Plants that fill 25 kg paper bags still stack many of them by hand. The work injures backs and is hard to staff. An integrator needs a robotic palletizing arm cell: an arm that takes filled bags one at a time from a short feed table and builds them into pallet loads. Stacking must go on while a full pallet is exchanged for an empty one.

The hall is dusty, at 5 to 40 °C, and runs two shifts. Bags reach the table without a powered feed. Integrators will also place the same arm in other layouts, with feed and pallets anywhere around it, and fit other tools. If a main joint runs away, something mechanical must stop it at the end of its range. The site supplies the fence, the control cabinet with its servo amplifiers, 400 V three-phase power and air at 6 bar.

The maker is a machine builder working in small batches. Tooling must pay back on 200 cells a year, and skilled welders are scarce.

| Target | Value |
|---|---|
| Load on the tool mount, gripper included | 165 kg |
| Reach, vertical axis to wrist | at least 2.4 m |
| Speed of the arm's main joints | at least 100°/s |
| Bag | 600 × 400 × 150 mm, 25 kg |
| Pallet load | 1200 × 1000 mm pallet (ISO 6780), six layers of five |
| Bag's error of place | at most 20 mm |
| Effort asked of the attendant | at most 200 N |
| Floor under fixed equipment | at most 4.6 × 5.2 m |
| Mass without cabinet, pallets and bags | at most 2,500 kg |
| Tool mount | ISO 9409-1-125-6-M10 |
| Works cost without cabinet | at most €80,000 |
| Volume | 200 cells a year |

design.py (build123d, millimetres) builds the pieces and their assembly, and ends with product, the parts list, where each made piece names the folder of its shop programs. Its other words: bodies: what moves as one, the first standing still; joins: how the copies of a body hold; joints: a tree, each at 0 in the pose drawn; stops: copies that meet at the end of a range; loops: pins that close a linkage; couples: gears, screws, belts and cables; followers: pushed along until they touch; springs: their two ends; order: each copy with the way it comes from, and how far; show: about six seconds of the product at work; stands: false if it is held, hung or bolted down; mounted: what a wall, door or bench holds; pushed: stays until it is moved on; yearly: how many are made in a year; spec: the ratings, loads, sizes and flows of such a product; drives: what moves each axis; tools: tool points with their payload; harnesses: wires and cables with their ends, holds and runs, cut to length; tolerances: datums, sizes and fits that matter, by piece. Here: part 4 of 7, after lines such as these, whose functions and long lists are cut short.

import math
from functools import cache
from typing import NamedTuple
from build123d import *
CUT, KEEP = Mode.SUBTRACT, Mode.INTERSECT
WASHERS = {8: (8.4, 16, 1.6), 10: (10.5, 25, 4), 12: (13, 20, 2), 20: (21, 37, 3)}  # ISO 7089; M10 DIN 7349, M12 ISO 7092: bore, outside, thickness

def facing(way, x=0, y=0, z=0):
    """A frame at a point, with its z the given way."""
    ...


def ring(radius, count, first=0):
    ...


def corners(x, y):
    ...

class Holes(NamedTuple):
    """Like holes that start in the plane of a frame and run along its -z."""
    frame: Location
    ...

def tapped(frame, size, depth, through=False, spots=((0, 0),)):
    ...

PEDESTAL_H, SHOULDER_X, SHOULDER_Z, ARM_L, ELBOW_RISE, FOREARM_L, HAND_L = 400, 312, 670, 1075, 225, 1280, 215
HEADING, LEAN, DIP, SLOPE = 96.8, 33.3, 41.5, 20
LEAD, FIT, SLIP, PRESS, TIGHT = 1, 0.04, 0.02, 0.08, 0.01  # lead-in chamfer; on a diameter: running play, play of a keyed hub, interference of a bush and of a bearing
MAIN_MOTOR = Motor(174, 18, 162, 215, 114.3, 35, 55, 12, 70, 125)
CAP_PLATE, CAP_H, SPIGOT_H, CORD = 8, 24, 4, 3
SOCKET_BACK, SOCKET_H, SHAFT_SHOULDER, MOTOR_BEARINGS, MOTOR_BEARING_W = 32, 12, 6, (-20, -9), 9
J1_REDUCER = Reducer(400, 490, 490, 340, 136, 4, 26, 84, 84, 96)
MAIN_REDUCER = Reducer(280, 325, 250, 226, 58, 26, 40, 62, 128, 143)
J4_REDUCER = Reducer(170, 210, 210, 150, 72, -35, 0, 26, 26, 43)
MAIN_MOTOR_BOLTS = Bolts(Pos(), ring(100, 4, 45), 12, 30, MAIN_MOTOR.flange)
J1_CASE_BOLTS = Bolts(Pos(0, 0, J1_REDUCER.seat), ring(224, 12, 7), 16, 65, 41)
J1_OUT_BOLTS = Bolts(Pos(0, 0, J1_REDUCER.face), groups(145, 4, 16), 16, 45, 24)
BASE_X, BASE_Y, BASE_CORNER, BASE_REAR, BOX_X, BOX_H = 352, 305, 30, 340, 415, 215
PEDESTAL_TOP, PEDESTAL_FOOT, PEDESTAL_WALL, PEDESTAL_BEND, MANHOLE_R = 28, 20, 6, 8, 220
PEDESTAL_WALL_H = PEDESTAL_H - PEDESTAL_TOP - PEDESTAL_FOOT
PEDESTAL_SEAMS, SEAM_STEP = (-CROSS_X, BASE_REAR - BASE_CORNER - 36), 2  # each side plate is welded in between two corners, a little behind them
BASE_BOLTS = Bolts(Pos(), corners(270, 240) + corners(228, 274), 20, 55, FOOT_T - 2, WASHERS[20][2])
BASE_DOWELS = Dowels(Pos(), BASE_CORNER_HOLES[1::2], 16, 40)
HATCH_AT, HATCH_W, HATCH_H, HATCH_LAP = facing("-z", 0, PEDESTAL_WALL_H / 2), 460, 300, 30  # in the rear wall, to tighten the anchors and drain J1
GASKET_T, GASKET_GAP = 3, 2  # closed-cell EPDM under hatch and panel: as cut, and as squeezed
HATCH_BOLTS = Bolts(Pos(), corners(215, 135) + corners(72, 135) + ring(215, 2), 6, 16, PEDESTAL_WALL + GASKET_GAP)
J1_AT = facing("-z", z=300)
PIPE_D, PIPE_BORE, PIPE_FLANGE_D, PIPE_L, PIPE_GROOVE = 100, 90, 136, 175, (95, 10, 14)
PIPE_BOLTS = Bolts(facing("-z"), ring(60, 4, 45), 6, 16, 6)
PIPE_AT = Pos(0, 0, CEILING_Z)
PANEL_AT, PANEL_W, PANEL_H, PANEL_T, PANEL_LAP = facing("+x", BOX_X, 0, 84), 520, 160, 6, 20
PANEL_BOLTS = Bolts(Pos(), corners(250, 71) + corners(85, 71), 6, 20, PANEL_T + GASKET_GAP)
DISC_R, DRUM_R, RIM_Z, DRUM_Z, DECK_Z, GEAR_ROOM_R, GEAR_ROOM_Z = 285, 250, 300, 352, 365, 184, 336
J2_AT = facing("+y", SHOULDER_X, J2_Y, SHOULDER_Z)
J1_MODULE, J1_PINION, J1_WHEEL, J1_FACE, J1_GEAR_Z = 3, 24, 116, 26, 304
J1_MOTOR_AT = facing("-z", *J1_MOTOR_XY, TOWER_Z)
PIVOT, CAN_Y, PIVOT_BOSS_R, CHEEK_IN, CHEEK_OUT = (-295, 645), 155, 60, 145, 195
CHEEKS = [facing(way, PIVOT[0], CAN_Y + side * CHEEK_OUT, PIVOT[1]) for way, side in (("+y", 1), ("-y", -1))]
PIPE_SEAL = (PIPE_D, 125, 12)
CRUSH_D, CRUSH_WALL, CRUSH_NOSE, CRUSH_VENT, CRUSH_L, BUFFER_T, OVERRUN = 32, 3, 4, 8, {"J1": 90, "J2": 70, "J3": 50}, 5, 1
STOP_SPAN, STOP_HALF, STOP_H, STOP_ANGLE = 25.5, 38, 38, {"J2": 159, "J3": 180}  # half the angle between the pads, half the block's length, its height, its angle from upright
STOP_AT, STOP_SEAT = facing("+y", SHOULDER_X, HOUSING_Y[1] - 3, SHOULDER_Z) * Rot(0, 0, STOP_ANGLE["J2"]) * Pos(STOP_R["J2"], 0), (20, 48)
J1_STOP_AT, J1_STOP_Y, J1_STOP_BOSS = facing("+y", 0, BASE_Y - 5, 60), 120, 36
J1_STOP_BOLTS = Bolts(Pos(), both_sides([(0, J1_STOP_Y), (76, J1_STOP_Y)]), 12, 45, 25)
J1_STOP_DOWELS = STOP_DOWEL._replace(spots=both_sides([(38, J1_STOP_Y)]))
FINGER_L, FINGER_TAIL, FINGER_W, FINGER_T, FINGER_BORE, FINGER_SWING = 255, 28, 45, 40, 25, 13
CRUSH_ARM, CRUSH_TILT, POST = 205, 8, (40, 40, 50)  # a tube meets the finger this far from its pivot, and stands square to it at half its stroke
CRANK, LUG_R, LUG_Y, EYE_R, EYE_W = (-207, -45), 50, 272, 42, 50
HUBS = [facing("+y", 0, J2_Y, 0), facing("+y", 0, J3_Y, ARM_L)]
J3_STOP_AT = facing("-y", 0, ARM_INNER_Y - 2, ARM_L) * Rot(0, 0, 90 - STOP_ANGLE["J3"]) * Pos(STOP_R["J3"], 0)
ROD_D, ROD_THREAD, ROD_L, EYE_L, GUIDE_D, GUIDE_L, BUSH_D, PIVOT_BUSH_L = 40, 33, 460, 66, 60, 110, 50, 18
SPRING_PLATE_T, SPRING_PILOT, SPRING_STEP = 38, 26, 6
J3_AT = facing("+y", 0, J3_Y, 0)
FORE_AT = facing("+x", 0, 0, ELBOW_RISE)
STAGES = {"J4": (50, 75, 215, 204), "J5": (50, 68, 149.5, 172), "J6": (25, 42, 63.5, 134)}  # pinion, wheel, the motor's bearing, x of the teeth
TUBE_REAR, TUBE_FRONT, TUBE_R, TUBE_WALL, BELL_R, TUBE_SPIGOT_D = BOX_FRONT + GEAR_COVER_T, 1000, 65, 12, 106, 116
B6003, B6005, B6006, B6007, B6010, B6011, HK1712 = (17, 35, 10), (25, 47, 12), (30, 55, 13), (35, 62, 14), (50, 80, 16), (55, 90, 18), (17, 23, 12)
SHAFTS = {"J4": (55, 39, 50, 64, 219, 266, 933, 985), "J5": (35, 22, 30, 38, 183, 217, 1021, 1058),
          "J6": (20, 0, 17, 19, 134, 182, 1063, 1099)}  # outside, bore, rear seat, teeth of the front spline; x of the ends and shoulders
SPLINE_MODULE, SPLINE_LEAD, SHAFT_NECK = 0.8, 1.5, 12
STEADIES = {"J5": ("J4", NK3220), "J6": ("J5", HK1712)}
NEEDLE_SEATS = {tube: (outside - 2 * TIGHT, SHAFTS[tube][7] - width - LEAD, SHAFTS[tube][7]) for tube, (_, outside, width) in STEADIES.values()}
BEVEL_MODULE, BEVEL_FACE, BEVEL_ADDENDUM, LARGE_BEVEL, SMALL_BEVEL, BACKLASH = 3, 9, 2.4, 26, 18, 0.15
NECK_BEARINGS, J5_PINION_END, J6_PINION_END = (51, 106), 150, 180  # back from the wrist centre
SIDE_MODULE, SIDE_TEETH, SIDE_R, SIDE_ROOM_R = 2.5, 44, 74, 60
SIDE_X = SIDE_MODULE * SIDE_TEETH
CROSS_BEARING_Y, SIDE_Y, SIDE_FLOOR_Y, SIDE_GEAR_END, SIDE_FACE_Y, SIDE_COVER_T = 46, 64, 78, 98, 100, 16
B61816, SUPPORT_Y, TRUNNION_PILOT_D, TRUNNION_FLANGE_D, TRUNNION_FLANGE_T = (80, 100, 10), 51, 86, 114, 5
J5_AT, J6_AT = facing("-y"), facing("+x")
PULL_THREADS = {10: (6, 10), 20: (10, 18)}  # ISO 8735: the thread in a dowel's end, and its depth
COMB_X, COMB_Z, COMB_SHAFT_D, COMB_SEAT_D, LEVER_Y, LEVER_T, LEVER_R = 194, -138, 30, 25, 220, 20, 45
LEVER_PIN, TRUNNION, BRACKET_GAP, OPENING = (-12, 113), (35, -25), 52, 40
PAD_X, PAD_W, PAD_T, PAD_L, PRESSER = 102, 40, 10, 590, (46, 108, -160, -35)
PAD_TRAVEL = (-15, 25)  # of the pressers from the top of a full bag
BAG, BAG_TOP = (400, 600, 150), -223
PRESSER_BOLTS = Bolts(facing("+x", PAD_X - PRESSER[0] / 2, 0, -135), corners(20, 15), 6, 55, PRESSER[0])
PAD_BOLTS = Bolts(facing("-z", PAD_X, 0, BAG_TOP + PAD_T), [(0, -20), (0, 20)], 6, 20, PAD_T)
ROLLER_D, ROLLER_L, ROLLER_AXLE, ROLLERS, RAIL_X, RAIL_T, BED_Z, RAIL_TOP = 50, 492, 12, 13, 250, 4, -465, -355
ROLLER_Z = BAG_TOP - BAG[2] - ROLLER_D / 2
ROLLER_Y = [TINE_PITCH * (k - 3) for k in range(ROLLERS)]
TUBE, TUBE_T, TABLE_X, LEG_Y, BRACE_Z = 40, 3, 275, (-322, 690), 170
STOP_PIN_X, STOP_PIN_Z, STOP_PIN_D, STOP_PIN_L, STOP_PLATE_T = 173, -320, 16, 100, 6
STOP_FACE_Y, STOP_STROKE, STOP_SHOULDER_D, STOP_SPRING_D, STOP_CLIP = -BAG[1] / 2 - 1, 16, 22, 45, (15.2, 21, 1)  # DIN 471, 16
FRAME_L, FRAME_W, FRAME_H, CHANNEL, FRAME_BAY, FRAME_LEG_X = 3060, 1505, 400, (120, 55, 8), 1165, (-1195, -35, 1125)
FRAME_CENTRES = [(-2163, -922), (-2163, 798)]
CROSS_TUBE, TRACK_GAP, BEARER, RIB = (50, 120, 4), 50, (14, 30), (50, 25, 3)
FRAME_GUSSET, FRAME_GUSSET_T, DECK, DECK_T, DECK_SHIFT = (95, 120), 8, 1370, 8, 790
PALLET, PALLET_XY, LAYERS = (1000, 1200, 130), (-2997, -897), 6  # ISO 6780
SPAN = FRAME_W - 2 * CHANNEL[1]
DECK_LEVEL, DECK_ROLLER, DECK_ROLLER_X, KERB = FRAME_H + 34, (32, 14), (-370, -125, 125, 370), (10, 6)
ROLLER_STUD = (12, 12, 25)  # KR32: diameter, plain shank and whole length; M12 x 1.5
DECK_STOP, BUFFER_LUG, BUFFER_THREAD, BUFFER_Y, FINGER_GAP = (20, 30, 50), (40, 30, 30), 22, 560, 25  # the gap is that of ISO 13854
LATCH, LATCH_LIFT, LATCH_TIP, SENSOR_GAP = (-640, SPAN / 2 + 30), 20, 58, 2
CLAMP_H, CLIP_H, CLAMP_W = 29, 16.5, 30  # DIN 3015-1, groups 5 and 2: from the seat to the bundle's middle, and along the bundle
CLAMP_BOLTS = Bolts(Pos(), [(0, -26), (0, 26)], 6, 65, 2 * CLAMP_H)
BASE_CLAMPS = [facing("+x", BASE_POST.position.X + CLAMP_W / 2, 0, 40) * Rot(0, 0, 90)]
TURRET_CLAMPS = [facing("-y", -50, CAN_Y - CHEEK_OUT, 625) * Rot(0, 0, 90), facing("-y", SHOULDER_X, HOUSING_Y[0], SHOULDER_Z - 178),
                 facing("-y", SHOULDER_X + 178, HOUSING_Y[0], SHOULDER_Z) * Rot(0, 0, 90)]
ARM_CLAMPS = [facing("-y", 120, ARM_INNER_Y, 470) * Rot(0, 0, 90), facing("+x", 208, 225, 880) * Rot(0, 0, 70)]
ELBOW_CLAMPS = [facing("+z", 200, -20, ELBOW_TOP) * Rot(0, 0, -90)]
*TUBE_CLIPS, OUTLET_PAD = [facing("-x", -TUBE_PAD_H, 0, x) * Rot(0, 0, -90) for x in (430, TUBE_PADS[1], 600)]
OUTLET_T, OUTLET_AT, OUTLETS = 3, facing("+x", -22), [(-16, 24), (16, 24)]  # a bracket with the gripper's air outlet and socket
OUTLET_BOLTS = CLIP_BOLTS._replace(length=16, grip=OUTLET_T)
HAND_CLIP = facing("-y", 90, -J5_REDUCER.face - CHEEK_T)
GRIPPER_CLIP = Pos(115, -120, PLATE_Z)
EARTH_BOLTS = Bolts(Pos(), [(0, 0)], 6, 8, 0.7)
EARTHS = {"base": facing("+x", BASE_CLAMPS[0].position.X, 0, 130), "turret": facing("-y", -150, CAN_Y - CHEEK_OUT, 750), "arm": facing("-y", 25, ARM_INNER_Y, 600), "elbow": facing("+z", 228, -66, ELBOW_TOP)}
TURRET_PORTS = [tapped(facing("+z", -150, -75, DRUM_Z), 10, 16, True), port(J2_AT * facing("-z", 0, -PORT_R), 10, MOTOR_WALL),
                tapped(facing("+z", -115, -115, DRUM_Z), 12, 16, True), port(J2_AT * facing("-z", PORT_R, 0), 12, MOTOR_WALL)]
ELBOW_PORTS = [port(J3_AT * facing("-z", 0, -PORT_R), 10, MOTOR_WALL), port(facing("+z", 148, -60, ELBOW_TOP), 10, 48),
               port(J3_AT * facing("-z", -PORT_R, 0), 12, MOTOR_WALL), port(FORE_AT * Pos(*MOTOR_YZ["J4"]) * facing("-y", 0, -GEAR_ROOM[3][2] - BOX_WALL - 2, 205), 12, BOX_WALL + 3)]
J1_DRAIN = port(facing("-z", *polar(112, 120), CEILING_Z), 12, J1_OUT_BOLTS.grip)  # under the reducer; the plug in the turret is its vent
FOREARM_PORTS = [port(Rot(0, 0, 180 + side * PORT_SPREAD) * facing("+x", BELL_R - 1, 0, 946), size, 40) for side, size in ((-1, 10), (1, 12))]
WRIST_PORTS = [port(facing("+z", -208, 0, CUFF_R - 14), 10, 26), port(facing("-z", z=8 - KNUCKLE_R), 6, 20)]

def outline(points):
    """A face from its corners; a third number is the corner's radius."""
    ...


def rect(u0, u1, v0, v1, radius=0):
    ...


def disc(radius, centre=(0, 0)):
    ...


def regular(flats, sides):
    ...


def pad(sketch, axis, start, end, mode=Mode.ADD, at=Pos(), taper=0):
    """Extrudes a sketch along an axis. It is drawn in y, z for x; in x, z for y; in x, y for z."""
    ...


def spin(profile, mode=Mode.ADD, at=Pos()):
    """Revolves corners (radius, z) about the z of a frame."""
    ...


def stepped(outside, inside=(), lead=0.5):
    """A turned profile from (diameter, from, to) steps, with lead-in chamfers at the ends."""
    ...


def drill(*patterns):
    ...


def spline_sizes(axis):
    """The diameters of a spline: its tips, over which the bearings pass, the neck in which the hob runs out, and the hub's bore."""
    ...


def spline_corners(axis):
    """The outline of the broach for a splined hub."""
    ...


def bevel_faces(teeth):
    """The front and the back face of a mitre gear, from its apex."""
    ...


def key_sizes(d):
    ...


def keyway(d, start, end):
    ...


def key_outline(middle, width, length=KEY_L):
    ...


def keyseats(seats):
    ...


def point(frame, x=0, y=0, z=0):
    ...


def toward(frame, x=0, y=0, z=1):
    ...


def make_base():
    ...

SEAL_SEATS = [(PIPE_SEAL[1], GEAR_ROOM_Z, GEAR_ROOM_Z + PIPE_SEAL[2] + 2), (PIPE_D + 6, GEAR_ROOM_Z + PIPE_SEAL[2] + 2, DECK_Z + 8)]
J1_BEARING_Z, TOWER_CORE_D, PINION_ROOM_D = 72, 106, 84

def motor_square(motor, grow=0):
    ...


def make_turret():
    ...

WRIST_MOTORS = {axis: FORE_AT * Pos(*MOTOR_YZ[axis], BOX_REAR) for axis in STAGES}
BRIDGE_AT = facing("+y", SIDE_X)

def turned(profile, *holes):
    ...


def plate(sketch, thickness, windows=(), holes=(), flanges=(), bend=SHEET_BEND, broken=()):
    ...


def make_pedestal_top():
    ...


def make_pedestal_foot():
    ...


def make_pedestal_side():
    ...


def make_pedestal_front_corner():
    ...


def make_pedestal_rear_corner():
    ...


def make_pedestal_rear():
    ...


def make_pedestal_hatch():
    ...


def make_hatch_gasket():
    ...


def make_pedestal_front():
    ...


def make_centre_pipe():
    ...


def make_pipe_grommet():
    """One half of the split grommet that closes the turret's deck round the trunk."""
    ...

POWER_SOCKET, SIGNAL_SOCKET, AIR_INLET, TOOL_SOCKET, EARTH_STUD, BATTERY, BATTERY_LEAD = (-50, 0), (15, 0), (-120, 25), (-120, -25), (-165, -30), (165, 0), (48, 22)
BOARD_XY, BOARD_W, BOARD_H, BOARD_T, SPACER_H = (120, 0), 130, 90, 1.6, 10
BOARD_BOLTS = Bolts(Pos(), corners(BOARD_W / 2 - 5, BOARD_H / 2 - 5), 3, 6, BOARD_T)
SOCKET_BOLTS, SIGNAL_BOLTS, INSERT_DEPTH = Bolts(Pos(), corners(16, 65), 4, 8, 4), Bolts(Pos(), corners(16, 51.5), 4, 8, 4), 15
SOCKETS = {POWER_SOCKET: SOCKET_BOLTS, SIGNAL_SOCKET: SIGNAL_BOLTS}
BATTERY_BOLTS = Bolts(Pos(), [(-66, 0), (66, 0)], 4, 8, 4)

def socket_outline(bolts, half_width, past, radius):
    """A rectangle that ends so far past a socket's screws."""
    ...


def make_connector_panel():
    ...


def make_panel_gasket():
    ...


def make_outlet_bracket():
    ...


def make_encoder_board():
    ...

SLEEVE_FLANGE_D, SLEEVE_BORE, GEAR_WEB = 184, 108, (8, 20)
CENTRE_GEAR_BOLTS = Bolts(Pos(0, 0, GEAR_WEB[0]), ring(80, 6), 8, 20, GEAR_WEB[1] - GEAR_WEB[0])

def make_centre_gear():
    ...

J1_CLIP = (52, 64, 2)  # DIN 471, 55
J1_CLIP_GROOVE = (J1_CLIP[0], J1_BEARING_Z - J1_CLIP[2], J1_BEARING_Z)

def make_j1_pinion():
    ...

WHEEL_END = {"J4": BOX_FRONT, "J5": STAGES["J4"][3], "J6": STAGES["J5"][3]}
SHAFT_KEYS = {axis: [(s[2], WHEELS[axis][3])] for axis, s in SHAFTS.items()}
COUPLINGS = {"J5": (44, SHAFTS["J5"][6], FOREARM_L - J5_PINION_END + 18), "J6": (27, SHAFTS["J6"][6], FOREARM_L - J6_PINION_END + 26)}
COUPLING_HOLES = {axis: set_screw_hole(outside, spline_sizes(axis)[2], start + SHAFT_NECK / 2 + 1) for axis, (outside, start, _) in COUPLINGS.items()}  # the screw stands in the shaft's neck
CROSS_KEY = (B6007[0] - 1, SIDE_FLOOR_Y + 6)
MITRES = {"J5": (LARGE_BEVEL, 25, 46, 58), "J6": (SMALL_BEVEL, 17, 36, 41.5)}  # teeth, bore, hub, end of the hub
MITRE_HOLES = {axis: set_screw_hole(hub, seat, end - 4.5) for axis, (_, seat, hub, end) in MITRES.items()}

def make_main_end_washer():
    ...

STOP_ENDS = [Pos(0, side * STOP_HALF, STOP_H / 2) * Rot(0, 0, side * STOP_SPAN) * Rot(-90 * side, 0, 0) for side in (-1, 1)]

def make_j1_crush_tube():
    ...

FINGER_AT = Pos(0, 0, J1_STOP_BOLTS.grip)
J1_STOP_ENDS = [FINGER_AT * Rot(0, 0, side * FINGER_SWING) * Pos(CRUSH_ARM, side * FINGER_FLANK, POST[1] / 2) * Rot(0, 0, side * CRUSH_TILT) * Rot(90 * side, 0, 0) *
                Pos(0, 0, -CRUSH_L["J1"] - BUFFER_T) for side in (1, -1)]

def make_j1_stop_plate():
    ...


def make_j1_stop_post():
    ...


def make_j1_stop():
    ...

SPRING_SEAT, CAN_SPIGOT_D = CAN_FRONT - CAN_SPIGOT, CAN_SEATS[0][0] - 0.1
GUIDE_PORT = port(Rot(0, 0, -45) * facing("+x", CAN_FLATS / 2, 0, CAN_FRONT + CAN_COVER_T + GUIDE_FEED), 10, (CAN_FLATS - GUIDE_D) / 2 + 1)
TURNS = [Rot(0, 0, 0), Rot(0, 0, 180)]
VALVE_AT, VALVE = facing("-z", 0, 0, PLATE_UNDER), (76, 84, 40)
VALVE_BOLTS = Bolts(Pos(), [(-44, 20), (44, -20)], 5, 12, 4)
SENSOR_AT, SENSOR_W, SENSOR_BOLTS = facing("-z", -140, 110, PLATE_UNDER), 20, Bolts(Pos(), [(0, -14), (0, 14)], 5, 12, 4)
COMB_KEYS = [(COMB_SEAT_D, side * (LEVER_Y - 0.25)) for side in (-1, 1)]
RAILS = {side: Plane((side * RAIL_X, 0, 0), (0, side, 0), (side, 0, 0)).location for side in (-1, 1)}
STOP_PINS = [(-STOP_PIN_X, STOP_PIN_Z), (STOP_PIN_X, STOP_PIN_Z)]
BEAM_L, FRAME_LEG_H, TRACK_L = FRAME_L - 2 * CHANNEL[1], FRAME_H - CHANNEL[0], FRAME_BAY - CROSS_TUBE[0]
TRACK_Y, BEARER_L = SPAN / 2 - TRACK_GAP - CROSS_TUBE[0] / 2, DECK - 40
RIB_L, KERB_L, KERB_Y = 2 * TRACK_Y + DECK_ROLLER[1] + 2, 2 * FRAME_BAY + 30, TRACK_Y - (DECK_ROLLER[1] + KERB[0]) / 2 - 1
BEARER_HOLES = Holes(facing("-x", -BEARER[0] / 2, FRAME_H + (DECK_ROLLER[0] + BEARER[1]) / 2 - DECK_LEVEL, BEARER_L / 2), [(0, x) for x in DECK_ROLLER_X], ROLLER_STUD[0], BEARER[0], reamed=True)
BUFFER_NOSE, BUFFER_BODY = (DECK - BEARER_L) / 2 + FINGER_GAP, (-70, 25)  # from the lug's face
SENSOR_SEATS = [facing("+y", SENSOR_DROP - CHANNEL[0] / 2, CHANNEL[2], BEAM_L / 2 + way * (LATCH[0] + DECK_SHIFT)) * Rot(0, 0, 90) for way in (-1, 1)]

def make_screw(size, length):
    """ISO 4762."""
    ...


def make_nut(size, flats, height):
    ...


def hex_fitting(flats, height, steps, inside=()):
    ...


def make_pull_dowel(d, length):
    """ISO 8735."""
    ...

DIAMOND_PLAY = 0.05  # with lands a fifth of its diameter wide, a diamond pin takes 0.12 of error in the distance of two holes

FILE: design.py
def make_diamond_pin(d, shank, head, pull=False):
    """A round shank below the joint's face, and above it a head that is relieved to two lands, on y."""
    land, r = d / 10, d / 2
    with BuildPart() as pin:
        spin(stepped([(d + TIGHT, -shank, 0), (d - DIAMOND_PLAY, 0, head)]))
        for side in (-1, 1):
            relief = [(land, r), (0.8 * r, 0), (land, -r), (d, -r), (d, r)]
            pad(outline([(side * x, y) for x, y in relief]), "z", 0, head, CUT)
        if pull:
            drill(tapped(facing("-z", z=-shank), *PULL_THREADS[d]))
    return pin.part


def make_key(width, height, seat):
    with BuildPart() as key:
        pad(key_outline(0, width), "x", -seat, height - seat)
    return key.part


def make_bearing(sizes, outer):
    """One ring of a bearing; the balls are a band on the inner ring"""
    d, outside, width = sizes
    third = (outside - d) / 3
    race = outside - 0.7 * third
    if outer:
        return turned(stepped([(outside, 0, width)], [(outside - third, 0, width / 4), (race, width / 4, 0.75 * width), (outside - third, 0.75 * width, width)], 0.2))
    low, high = width / 4 + 0.02, 0.75 * width - 0.02
    return turned(stepped([(d + third, 0, low), (race - FIT, low, high), (d + third, high, width)], [(d, 0, width)], 0.2))


def make_lip_seal(shaft, outside, width):
    r, rim = shaft / 2, outside / 2
    return turned([(r + 1, 0), (rim, 0), (rim, width), (rim - 2, width), (rim - 2, 2), (r + 3, 2), (r + 3, width - 2), (r, width - 2), (r, width - 4)])


def make_o_ring(bore_d):
    with BuildPart() as seal:
        Torus((bore_d + CORD) / 2, CORD / 2)
    return seal.part


def socket_mouth(motor, power):
    return facing("+x", motor.flats / 2 + SOCKET_H, motor.flats * (0.08 if power else -0.12), SOCKET_BACK - motor.length)


def make_motor_stator(motor, bolts):
    """The case of a servo motor with its winding, spigot, O-ring groove and two sockets."""
    with BuildPart() as case:
        pad(motor_square(motor), "z", -motor.flange, 0)
        pad(regular(motor.flats, 8), "z", CAP_PLATE - motor.length, 0)
        spin(stepped([(motor.spigot_d - FIT, -1, SPIGOT_H)]))
        for power in (True, False):
            pad(disc(motor.flats * (0.075 if power else 0.05)), "z", -SOCKET_H - 1, 0, at=socket_mouth(motor, power))
        spin(stepped([(0.8 * motor.flats, -motor.length, -0.68 * motor.length), (20 + FIT, -0.68 * motor.length, -0.62 * motor.length),
                      (0.55 * motor.flats + 2, -0.62 * motor.length, -22), (motor.shaft_d + 10 + FIT, -22, SPIGOT_H)], lead=0), CUT)
        for z in MOTOR_BEARINGS:
            pad(disc(motor.shaft_d / 2 + 19), "z", z, z + MOTOR_BEARING_W, CUT)
        spin(stepped([(motor.o_ring + 7, -0.8 * CORD, 0)], [(motor.o_ring - 1, -0.8 * CORD, 0)], 0), CUT)
        drill(bolts.clear().moved(facing("-z")))
    return case.part


def make_motor_rotor(motor):
    width, height, seat = key_sizes(motor.shaft_d)
    with BuildPart() as rotor:
        spin(stepped([(20, 2 - motor.length, 0.05 - 0.62 * motor.length), (0.55 * motor.flats, 0.05 - 0.62 * motor.length, -22.05),
                      (motor.shaft_d + 10, -22.05, SHAFT_SHOULDER), (motor.shaft_d, SHAFT_SHOULDER, motor.shaft)]))
        pad(key_outline((motor.shaft + SHAFT_SHOULDER) / 2, width, motor.shaft - 14), "x", 10, motor.shaft_d / 2 + height - seat)
        drill(rotor_tip(motor))
    return rotor.part


def make_motor_bearing(motor):
    return turned(stepped([(motor.shaft_d + 38 - FIT, 0, MOTOR_BEARING_W)], [(motor.shaft_d + 10 + FIT, 0, MOTOR_BEARING_W)]))


def rotor_tip(motor):
    return tapped(Pos(0, 0, motor.shaft), motor.tip_thread, 2.5 * motor.tip_thread)


def make_motor_brake(motor):
    start, end = CAP_PLATE + 4 - motor.length, -0.68 * motor.length
    return turned(stepped([(0.8 * motor.flats, start, end)], [(21, start, end)]))


def make_motor_encoder(motor):
    with BuildPart() as cap:
        pad(regular(motor.flats, 8), "z", -motor.length, CAP_PLATE - motor.length)
        pad(regular(motor.cap, 8), "z", -motor.length - CAP_H, -motor.length)
        pad(disc(motor.cap / 2 - 6), "z", -motor.length - 6, CAP_PLATE - motor.length, CUT)
    return cap.part


def o_ring_z(reducer):
    return reducer.seat - 5


def make_reducer_case(reducer, holes):
    r = reducer
    steps = [(r.pilot_d - FIT, r.start, o_ring_z(r) - 2), (r.pilot_d - 5, o_ring_z(r) - 2, o_ring_z(r) + 2), (r.pilot_d - FIT, o_ring_z(r) + 2, r.seat), (r.flange_d, r.seat, r.flange_end)]
    race = [(r.out_d + FIT, r.start, r.start + 3), (r.out_d + 5, r.start + 3, r.start + 9), (r.out_d + FIT, r.start + 9, r.body_end)]
    return turned(stepped(steps + [(r.body_d, r.flange_end, r.body_end)] * (r.body_end > r.flange_end), race), holes)


CRANKS = {J1_REDUCER: (112, 43, 145, 22, 60), MAIN_REDUCER: (55, 36, 82, 44, 108)}  # circle, planet, circle of the posts, z of the discs' room


def make_reducer_carrier(reducer, *holes):
    r = reducer
    with BuildPart() as carrier:
        spin(stepped([(r.out_d - FIT, r.start, r.start + 3.02), (r.out_d + 5 - FIT, r.start + 3.02, r.start + 8.98), (r.out_d - FIT, r.start + 8.98, r.face)],
                     [(r.bore_d, r.start, r.start + 3), (r.bore_d + 5, r.start + 3, r.start + 9), (r.bore_d, r.start + 9, r.face)]))
        if r in CRANKS:
            circle, planet, posts, low, high = CRANKS[r]
            pad(disc(r.out_d), "z", low, high, CUT)
            for post, crank in zip(ring(posts, 3, 60), ring(circle, 3)):
                pad(disc(18, post), "z", low, high)
                pad(disc(12, crank), "z", r.start, r.face, CUT)
                pad(disc(planet + 1, crank), "z", r.face - 20, r.face, CUT)
        drill(*holes)
    return carrier.part


def make_cycloid_set(reducer):
    """Three crankshafts with their planets, and the two discs that ride on them half a turn apart."""
    circle, planet, posts, low, high = CRANKS[reducer]
    middle = (low + high) / 2
    with BuildPart() as inside:
        for throw, start, end in ((2, low + 1, middle - 1), (-2, middle + 1, high - 1)):
            pad(disc(reducer.out_d / 2 - 3, (throw, 0)), "z", start, end)
        pad(disc(reducer.bore_d / 2 + 4), "z", low, high, CUT)
        for post, crank in zip(ring(posts, 3, 60), ring(circle, 3)):
            pad(disc(19, post), "z", low, high, CUT)
            spin(stepped([(24, reducer.start + 1, reducer.face - 18), (2 * planet, reducer.face - 18, reducer.face - 6)]), at=Pos(*crank))
    return inside.part


def input_race(reducer):
    """The steps by which an input shaft runs in its carrier."""
    d, start = reducer.bore_d - FIT, reducer.start
    return [(d, start, start + 3.02), (d + 5, start + 3.02, start + 8.98), (d, start + 8.98, start + 14)]


SLEEVE_TOP = J1_AT.position.Z - J1_GEAR_Z - GEAR_WEB[0]
SLEEVE_HOLES = CENTRE_GEAR_BOLTS._replace(frame=facing("-z", z=SLEEVE_TOP)).taps(10)


def make_j1_input():
    r, end = J1_REDUCER, J1_REDUCER.face - 6
    return turned(stepped([(SLEEVE_FLANGE_D, SLEEVE_TOP, SLEEVE_TOP + 10), (r.bore_d - 2, SLEEVE_TOP + 10, r.start), *input_race(r), (r.bore_d - 1, r.start + 14, end)],
                          [(SLEEVE_BORE, SLEEVE_TOP, end)]), SLEEVE_HOLES)


SUN_END = 130


def make_main_input():
    r, m = MAIN_REDUCER, MAIN_MOTOR
    with BuildPart() as gear:
        spin(stepped([(56, SHAFT_SHOULDER, r.start), *input_race(r), (56, r.start + 14, 75), (36, 75, SUN_END + 7)],
                     [(m.shaft_d, SHAFT_SHOULDER, m.shaft + 1), (13, m.shaft + 1, SUN_END), (20, SUN_END, SUN_END + 7)]))
        keyway(m.shaft_d, SHAFT_SHOULDER, m.shaft)
    return gear.part


def make_j4_input():
    r, start, end = J4_REDUCER, SHAFTS["J4"][6] + SHAFT_NECK - TUBE_FRONT, SHAFTS["J4"][7] + 1 - TUBE_FRONT
    with BuildPart() as sleeve:
        spin(stepped([(66, start, r.start), *input_race(r), (70, r.start + 14, r.face - 6)], [(spline_sizes("J4")[2], start, end), (spline_sizes("J4")[0] + 1, end, r.face - 6)], SPLINE_LEAD + 0.5))
        pad(outline(spline_corners("J4")), "z", start, end, CUT)
    return sleeve.part


def mitre_key(axis):
    teeth, seat, _, end = MITRES[axis]
    return seat, (bevel_faces(teeth)[0] + end) / 2


def make_wrist_input(reducer, axis, apex):
    """The input shaft of the J5 or J6 reducer, with the seat of its mitre gear."""
    teeth, seat, _, end = MITRES[axis]
    with BuildPart() as shaft:
        spin(stepped([(seat, apex + bevel_faces(teeth)[0] - 2, apex + end), (seat + 8, apex + end, reducer.start), *input_race(reducer),
                      (reducer.bore_d - 2, reducer.start + 14, reducer.face - 6)]))
        keyseats([(seat, apex + mitre_key(axis)[1])])
    return shaft.part


def make_clamp(bolts, bundle):
    """A cable clamp to DIN 3015-1, its two shells and their lining as one piece"""
    half = 35.5 if bolts is CLAMP_BOLTS else 21
    with BuildPart() as clamp:
        pad(rect(-CLAMP_W / 2, CLAMP_W / 2, -half, half, 4), "z", 0, bolts.grip)
        pad(disc(bundle / 2, (0, bolts.grip / 2)), "x", -CLAMP_W / 2, CLAMP_W / 2, CUT)
        drill(bolts.clear())
    return clamp.part


def make_panel_socket(bolts):
    with BuildPart() as socket:
        pad(socket_outline(bolts, 22, 5, 4), "z", 0, bolts.grip)
        pad(socket_outline(bolts, 21, -6, 5), "z", 0, 28)
        pad(socket_outline(bolts, 17.5, -11.5, 3), "z", -INSERT_DEPTH, 0)
        pad(socket_outline(bolts, 17, -12, 3), "z", 14, 28, CUT)
        drill(bolts.clear())
    return socket.part


def make_bulkhead(passage):
    return hex_fitting(22, 5, [(16, -16, 16)], [passage])


def make_battery_box():
    with BuildPart() as box:
        pad(rect(-72, 72, -32, 32, 4), "z", 0, BATTERY_BOLTS.grip)
        pad(rect(-58, 58, -31, 31, 5), "z", 0, 36)
        pad(disc(6, BATTERY_LEAD), "z", -PANEL_T - 5, 0)
        drill(BATTERY_BOLTS.clear())
    return box.part


CYLINDER_TAIL, PISTON, NOSE, CLEVIS_W = -165, (-34, -20), 25, 34
TRUNNIONS = [facing(way, side * NOSE) for way, side in (("+x", 1), ("-x", -1))]
TRUNNION_TAPS = [tapped(place, 10, 13) for place in TRUNNIONS]
CYLINDER_PORTS = [facing("+x", 29, 0, -150), facing("+y", 0, 29, -6)]  # behind the piston in the tail, and before it in the nose
REED_AT, REED_L = facing("+y", 0, 21, sum(PISTON) / 2), 22  # over the piston when the comb is shut


def make_swing_barrel():
    with BuildPart() as barrel:
        spin(stepped([(48, CYLINDER_TAIL, -138), (44, -138, -15)], lead=2))
        pad(rect(-NOSE, NOSE, -NOSE, NOSE, 6), "z", -15, 15)
        for inlet in CYLINDER_PORTS:
            pad(disc(6), "z", -8, 0, at=inlet)
        pad(rect(-REED_L / 2, REED_L / 2, -3, 3, 1), "z", 0, 8, at=REED_AT)
        spin(stepped([(24, CYLINDER_TAIL + 10, PISTON[0] - STROKE), (40, PISTON[0] - STROKE, PISTON[1]), (20, PISTON[1], -2), (16, -2, 15)], lead=0), CUT)
        drill(*[Holes(inlet, [(0, 0)], 4, 20) for inlet in CYLINDER_PORTS])
        drill(*TRUNNION_TAPS)
    return barrel.part


def make_swing_rod():
    with BuildPart() as rod:
        spin(stepped([(40 - FIT, *PISTON), (16 - FIT, PISTON[1], ROD_REACH - 40)]))
        pad(outline([(-12, ROD_REACH - 48), (12, ROD_REACH - 48), (12, ROD_REACH + 13, 10), (-12, ROD_REACH + 13, 10)]), "x", -CLEVIS_W / 2, CLEVIS_W / 2)
        pad(rect(-13, 13, ROD_REACH - 36, ROD_REACH + 14), "x", -LEVER_T / 2 - 0.3, LEVER_T / 2 + 0.3, CUT)
        pad(disc(6, (0, ROD_REACH)), "x", -CLEVIS_W / 2, CLEVIS_W / 2, CUT)
    return rod.part


def make_shoulder_screw():
    with BuildPart() as screw:
        spin(stepped([(10, -10, 0), (12 - FIT, 0, 12), (18, 12, 20)]))
        pad(regular(6, 6), "z", 15, 20, CUT)
    return screw.part


CLEVIS_CLIP = (11.5, 16, 1)  # DIN 471, 12


def make_clevis_pin():
    groove = CLEVIS_W + 0.1
    return turned(stepped([(18, -3, 0), (12 - FIT, 0, groove), (CLEVIS_CLIP[0], groove, groove + 1.1), (12 - FIT, groove + 1.1, groove + 4)]))


def make_circlip(groove, outside, thickness):
    return plate(disc(outside / 2), thickness, [disc(groove / 2), rect(0, outside, -groove / 8, groove / 8)])


SLIDE_PLATE, SLIDE_TOP = BAG_TOP + PAD_T + 10, -84
PRESSER_PORTS = [facing("+y", PAD_X + x, PRESSER[1] / 2 + 6, -125) for x in (-10, 10)]


def make_presser_body():
    width, length, low, high = PRESSER
    with BuildPart() as body:
        pad(rect(PAD_X - width / 2, PAD_X + width / 2, -length / 2, length / 2, 3), "z", low, high)
        for inlet in PRESSER_PORTS:
            pad(disc(5), "z", -7, 0, at=inlet)
        for y in (-38, 38):
            pad(disc(8, (PAD_X, y)), "z", low, high - 5, CUT)
        floor = SLIDE_TOP - 10 + PAD_TRAVEL[0]
        spin(stepped([(14, low, floor), (32, floor, SLIDE_TOP + PAD_TRAVEL[1])], lead=0), CUT, Pos(PAD_X, 0))
        drill(PRESSER_BOLTS.clear(), Holes(Pos(PAD_X, 0, high), corners(15, 47), 5, 10), Holes(facing("-y", PAD_X, -length / 2, high - 50), ring(13, 2), 5, 5))
    return body.part


def make_presser_slide():
    with BuildPart() as slide:
        pad(rect(PAD_X - PAD_W / 2, PAD_X + PAD_W / 2, -52, 52, 3), "z", BAG_TOP + PAD_T, SLIDE_PLATE)
        for y in (-38, 38):
            pad(disc(8 - FIT / 2, (PAD_X, y)), "z", SLIDE_PLATE, SLIDE_TOP)
        spin(stepped([(14 - FIT, SLIDE_PLATE - 1, SLIDE_TOP - 10), (32 - FIT, SLIDE_TOP - 10, SLIDE_TOP)]), at=Pos(PAD_X, 0))
        drill(PAD_BOLTS.taps(10))
    return slide.part


def make_valve_block():
    width, length, height = VALVE
    with BuildPart() as valves:
        pad(rect(-50, 50, -28, 28, 3), "z", 0, VALVE_BOLTS.grip)
        pad(rect(-width / 2, width / 2, -length / 2, length / 2, 3), "z", 0, height)
        for x in (-18, 18):
            pad(rect(x - 10, x + 10, -36, 36, 2), "z", height, height + 16)
        drill(VALVE_BOLTS.clear())
    return valves.part


SENSOR_LEAD = facing("+x", SENSOR_W / 2, 0, 24)


def make_sensor():
    with BuildPart() as sensor:
        pad(rect(-SENSOR_W / 2, SENSOR_W / 2, -20, 20, 3), "z", 0, SENSOR_BOLTS.grip)
        pad(rect(-SENSOR_W / 2, SENSOR_W / 2, -7, 7, 2), "z", 0, 34)
        drill(SENSOR_BOLTS.clear())
    return sensor.part


def make_roller():
    """A gravity roller on a sprung axle, as one piece"""
    half, tip = ROLLER_L / 2, RAIL_X + RAIL_T + 6
    return turned(stepped([(ROLLER_AXLE, -tip, -RAIL_X + 0.3), (20, -RAIL_X + 0.3, -half), (ROLLER_D, -half, half), (20, half, RAIL_X - 0.3), (ROLLER_AXLE, RAIL_X - 0.3, tip)]))


def make_deck_roller():
    """A needle-bearing track roller on its stud, as one piece"""
    d, width = DECK_ROLLER
    with BuildPart() as roller:
        spin(stepped([(ROLLER_STUD[0], -ROLLER_STUD[2], 0), (21, 0, 1), (d, 1, width + 1)]))
        pad(regular(6, 6), "z", width - 4, width + 1, CUT)
    return roller.part


def make_deck_buffer():
    """A shock absorber with its rod pressed home to the stop collar, as one piece"""
    with BuildPart() as absorber:
        spin(stepped([(BUFFER_THREAD, *BUFFER_BODY), (17, BUFFER_BODY[1], BUFFER_NOSE)], lead=LEAD))
        pad(regular(19, 6), "z", BUFFER_BODY[1], BUFFER_BODY[1] + 10)
    return absorber.part


def make_index_body():
    return hex_fitting(19, 8, [(16, -36, 1)], [(10, -36, 8), (13, -30, LATCH_LIFT - 26)])


def make_index_pin():
    return turned(stepped([(10 - FIT, -LATCH_TIP, -30), (13 - FIT, -30, -26), (10 - FIT, -26, 8.5), (18, 8.5, 22), (30, 22, 30)], lead=LEAD))


def make_sleeve(inside, outside, length):
    """A washer, a plain bush or a rubber ring."""
    return plate(disc(outside / 2), length, [disc(inside / 2)])


def make_stop_buffer():
    return turned(stepped([(CRUSH_VENT - 0.1, -CRUSH_NOSE, 0), (CRUSH_D, 0, BUFFER_T)], lead=0))


def make_finger_screw():
    with BuildPart() as screw:
        spin(stepped([(20, -22, 0), (FINGER_BORE - 2 * FIT, 0, FINGER_T + 0.3), (36, FINGER_T + 0.3, FINGER_T + 16)]))
        pad(regular(12, 6), "z", FINGER_T + 8, FINGER_T + 16, CUT)
    return screw.part


def make_pallet():
    width, length, height = PALLET
    with BuildPart() as pallet:
        with Locations((0, 0, (height - 18) / 2)), GridLocations(0, (length - 100) / 2, 1, 3):
            Box(width, 100, height - 18)
        with Locations((0, 0, height - 9)), GridLocations((width - 130) / 4, 0, 5, 1):
            Box(130, length, 18)
    return pallet.part


def make_bag():
    with BuildPart() as bag:
        Box(*BAG, align=(Align.CENTER, Align.CENTER, Align.MIN))
        fillet(bag.edges(), 16)
    return bag.part


# ======== Where the links and gears stand
def meshed(driver, driver_teeth, driven, driven_teeth):
    """The driven gear's frame, turned so that a gap faces the driver's tooth."""
    contact = (driver.position + driven.position) / 2 + Vector(*toward(driver)) + Vector(*toward(driven))
    seen = [point(frame.inverse(), *contact) for frame in (driver, driven)]
    first, second = (math.degrees(math.atan2(y, x)) for x, y, _ in seen)
    runs = [Vector(*toward(frame, -y, x, 0)) for frame, (x, y, _) in zip((driver, driven), seen)]
    return driven * Rot(0, 0, second + (180 - math.copysign(1, runs[0].dot(runs[1])) * first * driver_teeth) / driven_teeth)


def side_walls(x, way, inset=0):
    """The frames of a pair of the pedestal's side plates, which run one way from x."""
    return [Plane((x, side * (BASE_Y - inset), PEDESTAL_FOOT + PEDESTAL_WALL_H / 2), (way, 0, 0), (0, -side, 0)).location * Pos(0, -PEDESTAL_WALL_H / 2) for side in (-1, 1)]


def wrist_angles(elbow, tool):
    x, y, z = toward(elbow.inverse() * tool, z=-1)
    return math.degrees(math.atan2(y, -z)), math.degrees(math.acos(x))


BASE = Pos(0, 0, PEDESTAL_H)
PANEL = BASE * PANEL_AT * Pos(0, 0, GASKET_GAP)
TURRET = BASE * Rot(0, 0, HEADING)
ARM = TURRET * Pos(SHOULDER_X, 0, SHOULDER_Z) * Rot(0, LEAN, 0)
ELBOW = ARM * Pos(0, 0, ARM_L) * Rot(0, DIP - LEAN, 0)
FORE = ELBOW * FORE_AT
GRIP = Pos(*point(FORE, z=FOREARM_L)) * Rot(SLOPE, 0, 0) * Pos(0, 0, -HAND_L)
ROLL, TILT = wrist_angles(ELBOW, GRIP)
WRIST = ELBOW * Pos(FOREARM_L, 0, ELBOW_RISE) * Rot(ROLL, 0, 0)
NECK = WRIST * facing("+x", -NECK_BEARINGS[0])
HAND = WRIST * Rot(0, TILT, 0)
FLANGE = GRIP * facing("-z", z=HAND_L)
TWIST = math.degrees(math.atan2(*toward(HAND.inverse() * GRIP, -1, 0, 0)[:0:-1]))
REAR_WALL = Rot(0, 0, 180) * facing("+x", -BOX_X, 0, PEDESTAL_FOOT)
STOPS, J1_STOP = [TURRET * STOP_AT, ARM * J3_STOP_AT], BASE * J1_STOP_AT
FINGER = J1_STOP * FINGER_AT * Rot(0, 0, -FINGER_SWING)
CRUSH_TUBES = {"J1": [J1_STOP * end for end in J1_STOP_ENDS], **{axis: [stop * end for end in STOP_ENDS] for axis, stop in zip(STOP_ANGLE, STOPS)}}

MAIN_MOTORS = [TURRET * J1_MOTOR_AT, TURRET * J2_AT * Rot(0, 0, 180), ELBOW * J3_AT * Rot(0, 0, 90)]
MAIN_CASES, MAIN_CARRIERS = [TURRET * J2_AT, ELBOW * J3_AT], [ARM * hub for hub in HUBS]
CENTRE_GEAR = meshed(MAIN_MOTORS[0], J1_PINION, TURRET * Pos(0, 0, J1_GEAR_Z), J1_WHEEL)
ROTORS = {axis: ELBOW * WRIST_MOTORS[axis] * Rot(0, 0, turn) for axis, turn in (("J4", 180), ("J5", 180), ("J6", 90))}
LINES = {axis: meshed(ROTORS[axis], STAGES[axis][0], FORE, STAGES[axis][1]) for axis in STAGES}
J5_BEVEL, J6_BEVEL = (LINES[axis] * facing("-z", z=FOREARM_L) for axis in ("J5", "J6"))
J5_MITRE = meshed(J5_BEVEL, LARGE_BEVEL, WRIST * J5_AT, LARGE_BEVEL)
CROSSES = [meshed(J6_BEVEL, SMALL_BEVEL, WRIST * facing("+y"), SMALL_BEVEL)]
CROSSES += [meshed(CROSSES[0], SIDE_TEETH, HAND * BRIDGE_AT, SIDE_TEETH)]
J6_MITRE = meshed(CROSSES[1], SMALL_BEVEL, HAND * facing("+x", SIDE_X), SMALL_BEVEL)

EYE_X, _, EYE_Z = point(Pos(SHOULDER_X - PIVOT[0], 0, SHOULDER_Z - PIVOT[1]) * Rot(0, LEAN, 0), CRANK[0], 0, CRANK[1])
CAN = TURRET * Pos(PIVOT[0], CAN_Y, PIVOT[1]) * Rot(0, -math.degrees(math.atan2(EYE_Z, EYE_X)), 0) * facing("+x")
EYE_REACH = math.hypot(EYE_X, EYE_Z)
EYE = CAN * Plane((0, 0, EYE_REACH), (0, 0, 1), (1, 0, 0)).location
ROD = CAN * Pos(0, 0, EYE_REACH - EYE_L)
SPRING_PLATE = ROD * Pos(0, 0, -ROD_L)
SPRINGS = SPRING_PLATE * Pos(0, 0, -SPRING_PILOT)
SPRING_FITTED = SPRING_SEAT - (EYE_REACH - EYE_L - ROD_L - SPRING_PILOT)
PIVOTS = [TURRET * cheek for cheek in CHEEKS]

HALVES = [GRIP * turn for turn in TURNS]
COMBS = [half * facing("-y", COMB_X, 0, COMB_Z) for half in HALVES]
CYLINDERS = [half * facing("+x", TRUNNION[0], -LEVER_Y, TRUNNION[1]) for half in HALVES]
ROD_REACH = COMB_X + LEVER_PIN[0] - TRUNNION[0]
CLEVISES = [cylinder * facing("+x", -CLEVIS_W / 2, 0, ROD_REACH) for cylinder in CYLINDERS]
STROKE = ROD_REACH - math.dist(TRUNNION, point(Pos(COMB_X, COMB_Z) * Rot(0, 0, OPENING), *LEVER_PIN)[:2])

KEYED = [*[(LINES[axis], seat) for axis in STAGES for seat in SHAFT_KEYS[axis]], (J5_MITRE, mitre_key("J5")),
         (J6_MITRE, mitre_key("J6")), *[(cross, CROSS_KEY) for cross in CROSSES], *[(comb, seat) for comb in COMBS for seat in COMB_KEYS]]
PINCHED = [*[(LINES[axis], spline_sizes(axis)[1], COUPLING_HOLES[axis]) for axis in COUPLINGS],
           (J5_MITRE, MITRES["J5"][1], MITRE_HOLES["J5"]), (J6_MITRE, MITRES["J6"][1], MITRE_HOLES["J6"])]
CLAMPS = [link * place for link, places in ((BASE, BASE_CLAMPS), (TURRET, TURRET_CLAMPS), (ARM, ARM_CLAMPS), (ELBOW, ELBOW_CLAMPS)) for place in places]
CLIPS = [FORE * place for place in TUBE_CLIPS] + [HAND * HAND_CLIP, GRIP * GRIPPER_CLIP]
OUTLET = FORE * OUTLET_PAD * OUTLET_AT
AIR_OUTLET, TOOL_OUTLET = (OUTLET * Pos(*spot, OUTLET_T) for spot in OUTLETS)
EARTH_SEATS = [PANEL * facing("-z", *EARTH_STUD)] + [link * seat for link, seat in zip((BASE, TURRET, ARM, ELBOW), EARTHS.values())]
TRUNK_D, BRANCH_D, DRESS_D = 38, 30, 14  # the bundles that the clamps grip
BOARD = PANEL * facing("-z", *BOARD_XY, -SPACER_H)

LEG_TOPS = [Vector(*point(GRIP, 0, y, BED_Z - TUBE)) for y in LEG_Y]
BRACE_L = LEG_TOPS[1].Y - LEG_TOPS[0].Y - TUBE
TABLE_FEET = [Pos(top.X + side * TABLE_X, top.Y) for top in LEG_TOPS for side in RAILS]
BAG_STOPS = [GRIP * facing("-y", x, STOP_FACE_Y - STOP_PLATE_T, z) for x, z in STOP_PINS]
FRAMES = [Pos(*centre) for centre in FRAME_CENTRES]
FRAME_SIDES, BAYS, BEAM_Z = [frame * turn for frame in FRAMES for turn in TURNS], (-FRAME_BAY, 0, FRAME_BAY), FRAME_H - CHANNEL[0] / 2
FRAME_LEGS = [frame * Pos(x, 0) * turn * Pos(0, SPAN / 2) for frame in FRAMES for turn in TURNS for x in FRAME_LEG_X]
DECKS = [frame * Pos(side * DECK_SHIFT, 0, DECK_LEVEL) for frame, side in zip(FRAMES, (-1, 1))]
BEARERS = [deck * turn * facing("+x", -BEARER_L / 2, (RIB_L + BEARER[0]) / 2, -BEARER[1] / 2) for deck in DECKS for turn in TURNS]
LATCHES = [deck * Pos(LATCH[0], side * LATCH[1], DECK_T) for deck, side in zip(DECKS, (-1, 1))]
DECK_HANDLES = [deck * Pos(LATCH[0], side * (RIB_L + BEARER[0]) / 2, DECK_T) for deck, side in zip(DECKS, (-1, 1))]
DECK_STOPS = [side * facing("-y", DECK_SHIFT + (DECK + DECK_STOP[0]) / 2 + FINGER_GAP, y + DECK_STOP[2] / 2, FRAME_H + DECK_STOP[1] / 2) for side in FRAME_SIDES for y in (-BUFFER_Y, BUFFER_Y)]
BUFFER_LUGS = [deck * turn * facing("+x", BEARER_L / 2 - BUFFER_LUG[2], y, -BUFFER_LUG[1] / 2) for deck in DECKS for turn in TURNS for y in (-BUFFER_Y, BUFFER_Y)]
DECK_ROLLERS = [bearer * mouth for bearer in BEARERS for mouth in BEARER_HOLES.mouths()]
SIDE_BEAMS = [side * Plane((-BEAM_L / 2, SPAN / 2, BEAM_Z), (0, 0, -1), (1, 0, 0)).location for side in FRAME_SIDES]
DECK_SENSORS = [beam * seat for beam, seat in zip(SIDE_BEAMS[1:], SENSOR_SEATS)]
TABLE_ROLLERS = [GRIP * facing("+x", 0, y, ROLLER_Z) for y in ROLLER_Y]
STACK = Pos(*PALLET_XY, DECK_LEVEL + DECK_T)
LAYER = [Pos(-BAG[1] / 2, y * BAG[1] / 2) for y in (-1, 1)] + [Pos(BAG[0] / 2, y * BAG[0]) * Rot(0, 0, 90) for y in (-1, 0, 1)]
BEARINGS = {B6011: [MAIN_MOTORS[0] * Pos(0, 0, J1_BEARING_Z)], B6010: [FORE * Pos(0, 0, WHEEL_END["J4"])], B6006: [FORE * Pos(0, 0, WHEEL_END["J5"])],
            B6003: [FORE * Pos(0, 0, WHEEL_END["J6"]), J5_BEVEL * Pos(0, 0, bevel_faces(LARGE_BEVEL)[0])], HK1712: [J5_BEVEL * Pos(0, 0, J5_PINION_END - HK1712[2])],
            B6007: [J5_BEVEL * Pos(0, 0, z) for z in NECK_BEARINGS] + [cross * Pos(0, 0, CROSS_BEARING_Y) for cross in CROSSES[::-1]],
            B6005: [cross * Pos(0, 0, SIDE_GEAR_END) for cross in CROSSES], B61816: [WRIST * facing("+y", y=SUPPORT_Y)]}


def each(piece, places):
    return [place * piece for place in places]


def screws(bolts, *places):
    return each(make_screw(bolts.size, bolts.length), bolts.heads(*places))


def washers(bolts, *places):
    return each(make_sleeve(*WASHERS[bolts.size]), lifted(bolts.heads(*places), -bolts.washer))


def dowels(pins, *places, pull=False):
    pin = make_pull_dowel(pins.d, pins.length) if pull else turned(stepped([(pins.d + TIGHT, 0, pins.length)]))
    return each(pin, [place * pins.frame * Pos(*spot, -pins.length / 2) for place in places for spot in pins.spots])


def diamond_pin(pins, place):
    """The second pin of a pair. Its lands stand across the line to the first, so that it only clocks the joint."""
    (x0, y0), (x, y) = pins.spots
    return place * pins.frame * Pos(x, y) * Rot(0, 0, math.degrees(math.atan2(y - y0, x - x0))) * make_diamond_pin(pins.d, pins.length / 2, pins.length / 2)


def steady(axis, outer):
    tube, sizes = STEADIES[axis]
    return FORE * Pos(0, 0, NEEDLE_SEATS[tube][1]) * make_bearing(sizes, outer)


def rings(sizes, outer):
    return each(make_bearing(sizes, outer), BEARINGS[sizes])


def keys(sizes):
    return each(make_key(*sizes), [frame * Pos(d / 2, 0, z) for frame, (d, z) in KEYED if key_sizes(d) == sizes])


def case_rings(reducer, *places):
    return each(make_o_ring(reducer.pilot_d - 5), [place * Pos(0, 0, o_ring_z(reducer)) for place in places])


def port_seats(link, ports):
    return [link * hole.frame for hole in ports]


def lifted(places, z):
    return [place * Pos(0, 0, z) for place in places]


NIPPLES = port_seats(TURRET, TURRET_PORTS[:2]) + port_seats(ELBOW, ELBOW_PORTS[:2]) + port_seats(WRIST, WRIST_PORTS[:1]) + port_seats(FORE, FOREARM_PORTS[:1]) + port_seats(CAN, [GUIDE_PORT])
PLUGS = port_seats(TURRET, TURRET_PORTS[2:]) + port_seats(ELBOW, ELBOW_PORTS[2:]) + port_seats(FORE, FOREARM_PORTS[1:]) + port_seats(BASE, [J1_DRAIN])

if __name__ == "__main__":
    assembly = Compound(children=[
        Pos() * make_pedestal_foot(),  # Pedestal foot-1
        *each(make_pedestal_side(), side_walls(0, 1, SEAM_STEP)),  # Pedestal side
        *each(make_pedestal_front_corner(), side_walls(PEDESTAL_SEAMS[0], -1)),  # Pedestal front corner
        *each(make_pedestal_rear_corner(), side_walls(PEDESTAL_SEAMS[1], 1)),  # Pedestal rear corner
        facing("+x", -BASE_X, 0, PEDESTAL_FOOT) * make_pedestal_front(),  # Pedestal front-1
        REAR_WALL * make_pedestal_rear(),  # Pedestal rear-1
        REAR_WALL * HATCH_AT * make_hatch_gasket(),  # Hatch gasket-1
        REAR_WALL * HATCH_AT * Pos(0, 0, GASKET_GAP) * make_pedestal_hatch(),  # Pedestal hatch-1
        *screws(HATCH_BOLTS, REAR_WALL * HATCH_AT),  # Hatch screw
        Pos(0, 0, PEDESTAL_H - PEDESTAL_TOP) * make_pedestal_top(),  # Pedestal top-1
        BASE * make_base(),  # Base-1
        *screws(BASE_BOLTS, BASE),  # Base screw
        *washers(BASE_BOLTS, BASE),  # Base washer
        *dowels(BASE_DOWELS, BASE),  # Base dowel
        J1_STOP * make_j1_stop_plate(),  # J1 stop plate-1
        *screws(J1_STOP_BOLTS, J1_STOP),  # J1 stop screw
        *dowels(J1_STOP_DOWELS, J1_STOP, pull=True),  # J1 stop dowel
        *each(make_j1_stop_post(), lifted(CRUSH_TUBES["J1"], -POST[2])),  # J1 stop post
        *each(make_j1_crush_tube(), CRUSH_TUBES["J1"]),  # J1 crush tube
        *each(make_stop_buffer(), lifted(CRUSH_TUBES["J1"], CRUSH_L["J1"])),  # J1 buffer
        FINGER * make_j1_stop(),  # J1 stop-1
        FINGER * make_finger_screw(),  # J1 stop pivot-1
        BASE * PIPE_AT * make_centre_pipe(),  # Centre pipe-1
        BASE * PIPE_AT * Pos(0, 0, sum(PIPE_GROOVE[1:]) / 2) * make_o_ring(PIPE_GROOVE[0]),  # Pipe O-ring-1
        *screws(PIPE_BOLTS, BASE * PIPE_AT),  # Pipe screw
        *each(make_pipe_grommet(), [TURRET * Pos(0, 0, DECK_Z) * turn for turn in TURNS]),  # Pipe grommet
        BASE * PANEL_AT * make_panel_gasket(),  # Panel gasket-1
        PANEL * make_connector_panel(),  # Connector panel-1
        *screws(PANEL_BOLTS, BASE * PANEL_AT),  # Panel screw
        PANEL * Pos(*POWER_SOCKET, PANEL_T) * make_panel_socket(SOCKET_BOLTS),  # Panel socket-1
        PANEL * Pos(*SIGNAL_SOCKET, PANEL_T) * make_panel_socket(SIGNAL_BOLTS),  # Signal socket-1
        PANEL * Pos(*BATTERY, PANEL_T) * make_battery_box(),  # Battery box-1
        *[screw for spot, bolts in SOCKETS.items() for screw in screws(bolts, PANEL * Pos(*spot, PANEL_T))],  # Socket screw
        *screws(BATTERY_BOLTS, PANEL * Pos(*BATTERY, PANEL_T)),  # Socket screw
        PANEL * Pos(*AIR_INLET, PANEL_T) * make_bulkhead((6, -16, 16)),  # Air inlet-1
        PANEL * Pos(*TOOL_SOCKET, PANEL_T) * make_bulkhead((12, 7, 16)),  # Tool socket-1
        OUTLET * make_outlet_bracket(),  # Outlet bracket-1
        *screws(OUTLET_BOLTS, FORE * OUTLET_PAD),  # Outlet screw
        AIR_OUTLET * make_bulkhead((6, -16, 16)),  # Air outlet-1
        TOOL_OUTLET * make_bulkhead((12, 7, 16)),  # Tool socket-2
        *each(make_nut(16, 22, 5), [wall * facing("-z", *spot) for wall, spots in ((PANEL, (AIR_INLET, TOOL_SOCKET)), (OUTLET, OUTLETS)) for spot in spots]),  # Bulkhead nut
        *each(plate(disc(5.5), EARTH_BOLTS.grip, [disc(3.2)]), EARTH_SEATS),  # Earth lock washer
        *screws(EARTH_BOLTS, *EARTH_SEATS),  # Earth screw
        *each(hex_fitting(5.5, SPACER_H, [(3, -5, 1)], [(3, 3, SPACER_H)]), [BOARD * Pos(*spot, -SPACER_H) for spot in BOARD_BOLTS.spots]),  # Board spacer
        BOARD * make_encoder_board(),  # Encoder board-1
        *screws(BOARD_BOLTS, BOARD),  # Board screw
        BASE * J1_AT * make_reducer_carrier(J1_REDUCER, J1_OUT_BOLTS.taps()),  # J1 reducer carrier-1
        BASE * J1_AT * make_cycloid_set(J1_REDUCER),  # J1 reducer discs-1
        TURRET * J1_AT * make_reducer_case(J1_REDUCER, J1_CASE_BOLTS.clear(sunk=17)),  # J1 reducer case-1
        CENTRE_GEAR * Pos(0, 0, -J1_GEAR_Z) * J1_AT * make_j1_input(),  # J1 reducer input-1
        *case_rings(J1_REDUCER, TURRET * J1_AT),  # J1 O-ring
        *screws(J1_OUT_BOLTS, BASE * J1_AT),  # J1 carrier screw
        *screws(J1_CASE_BOLTS, TURRET * J1_AT),  # J1 case screw
        CENTRE_GEAR * make_centre_gear(),  # Centre gear-1
        *screws(CENTRE_GEAR_BOLTS, CENTRE_GEAR),  # Centre gear screw
        TURRET * make_turret(),  # Turret-1
        TURRET * facing("-z", z=SEAL_SEATS[0][2]) * make_lip_seal(*PIPE_SEAL),  # J1 lip seal-1
        MAIN_MOTORS[0] * make_j1_pinion(),  # J1 pinion-1
        MAIN_MOTORS[0] * Pos(0, 0, MAIN_MOTOR.shaft + 1) * make_main_end_washer(),  # Main end washer-1
        MAIN_MOTORS[0] * Pos(0, 0, MAIN_MOTOR.shaft + 6) * make_screw(12, 30),  # J1 pinion screw-1
        *rings(B6011, False),  # J1 pinion bearing inner
        *rings(B6011, True),  # J1 pinion bearing outer
        MAIN_MOTORS[0] * Pos(0, 0, J1_CLIP_GROOVE[1]) * make_circlip(*J1_CLIP),  # J1 pinion circlip-1
        *each(make_motor_stator(MAIN_MOTOR, MAIN_MOTOR_BOLTS), MAIN_MOTORS),  # Main motor stator
        *each(make_motor_rotor(MAIN_MOTOR), MAIN_MOTORS),  # Main motor rotor
        *each(make_motor_bearing(MAIN_MOTOR), [motor * Pos(0, 0, z) for motor in MAIN_MOTORS for z in MOTOR_BEARINGS]),  # Main motor bearing
        *each(make_motor_brake(MAIN_MOTOR), MAIN_MOTORS),  # Main motor brake
        *each(make_motor_encoder(MAIN_MOTOR), MAIN_MOTORS),  # Main motor encoder
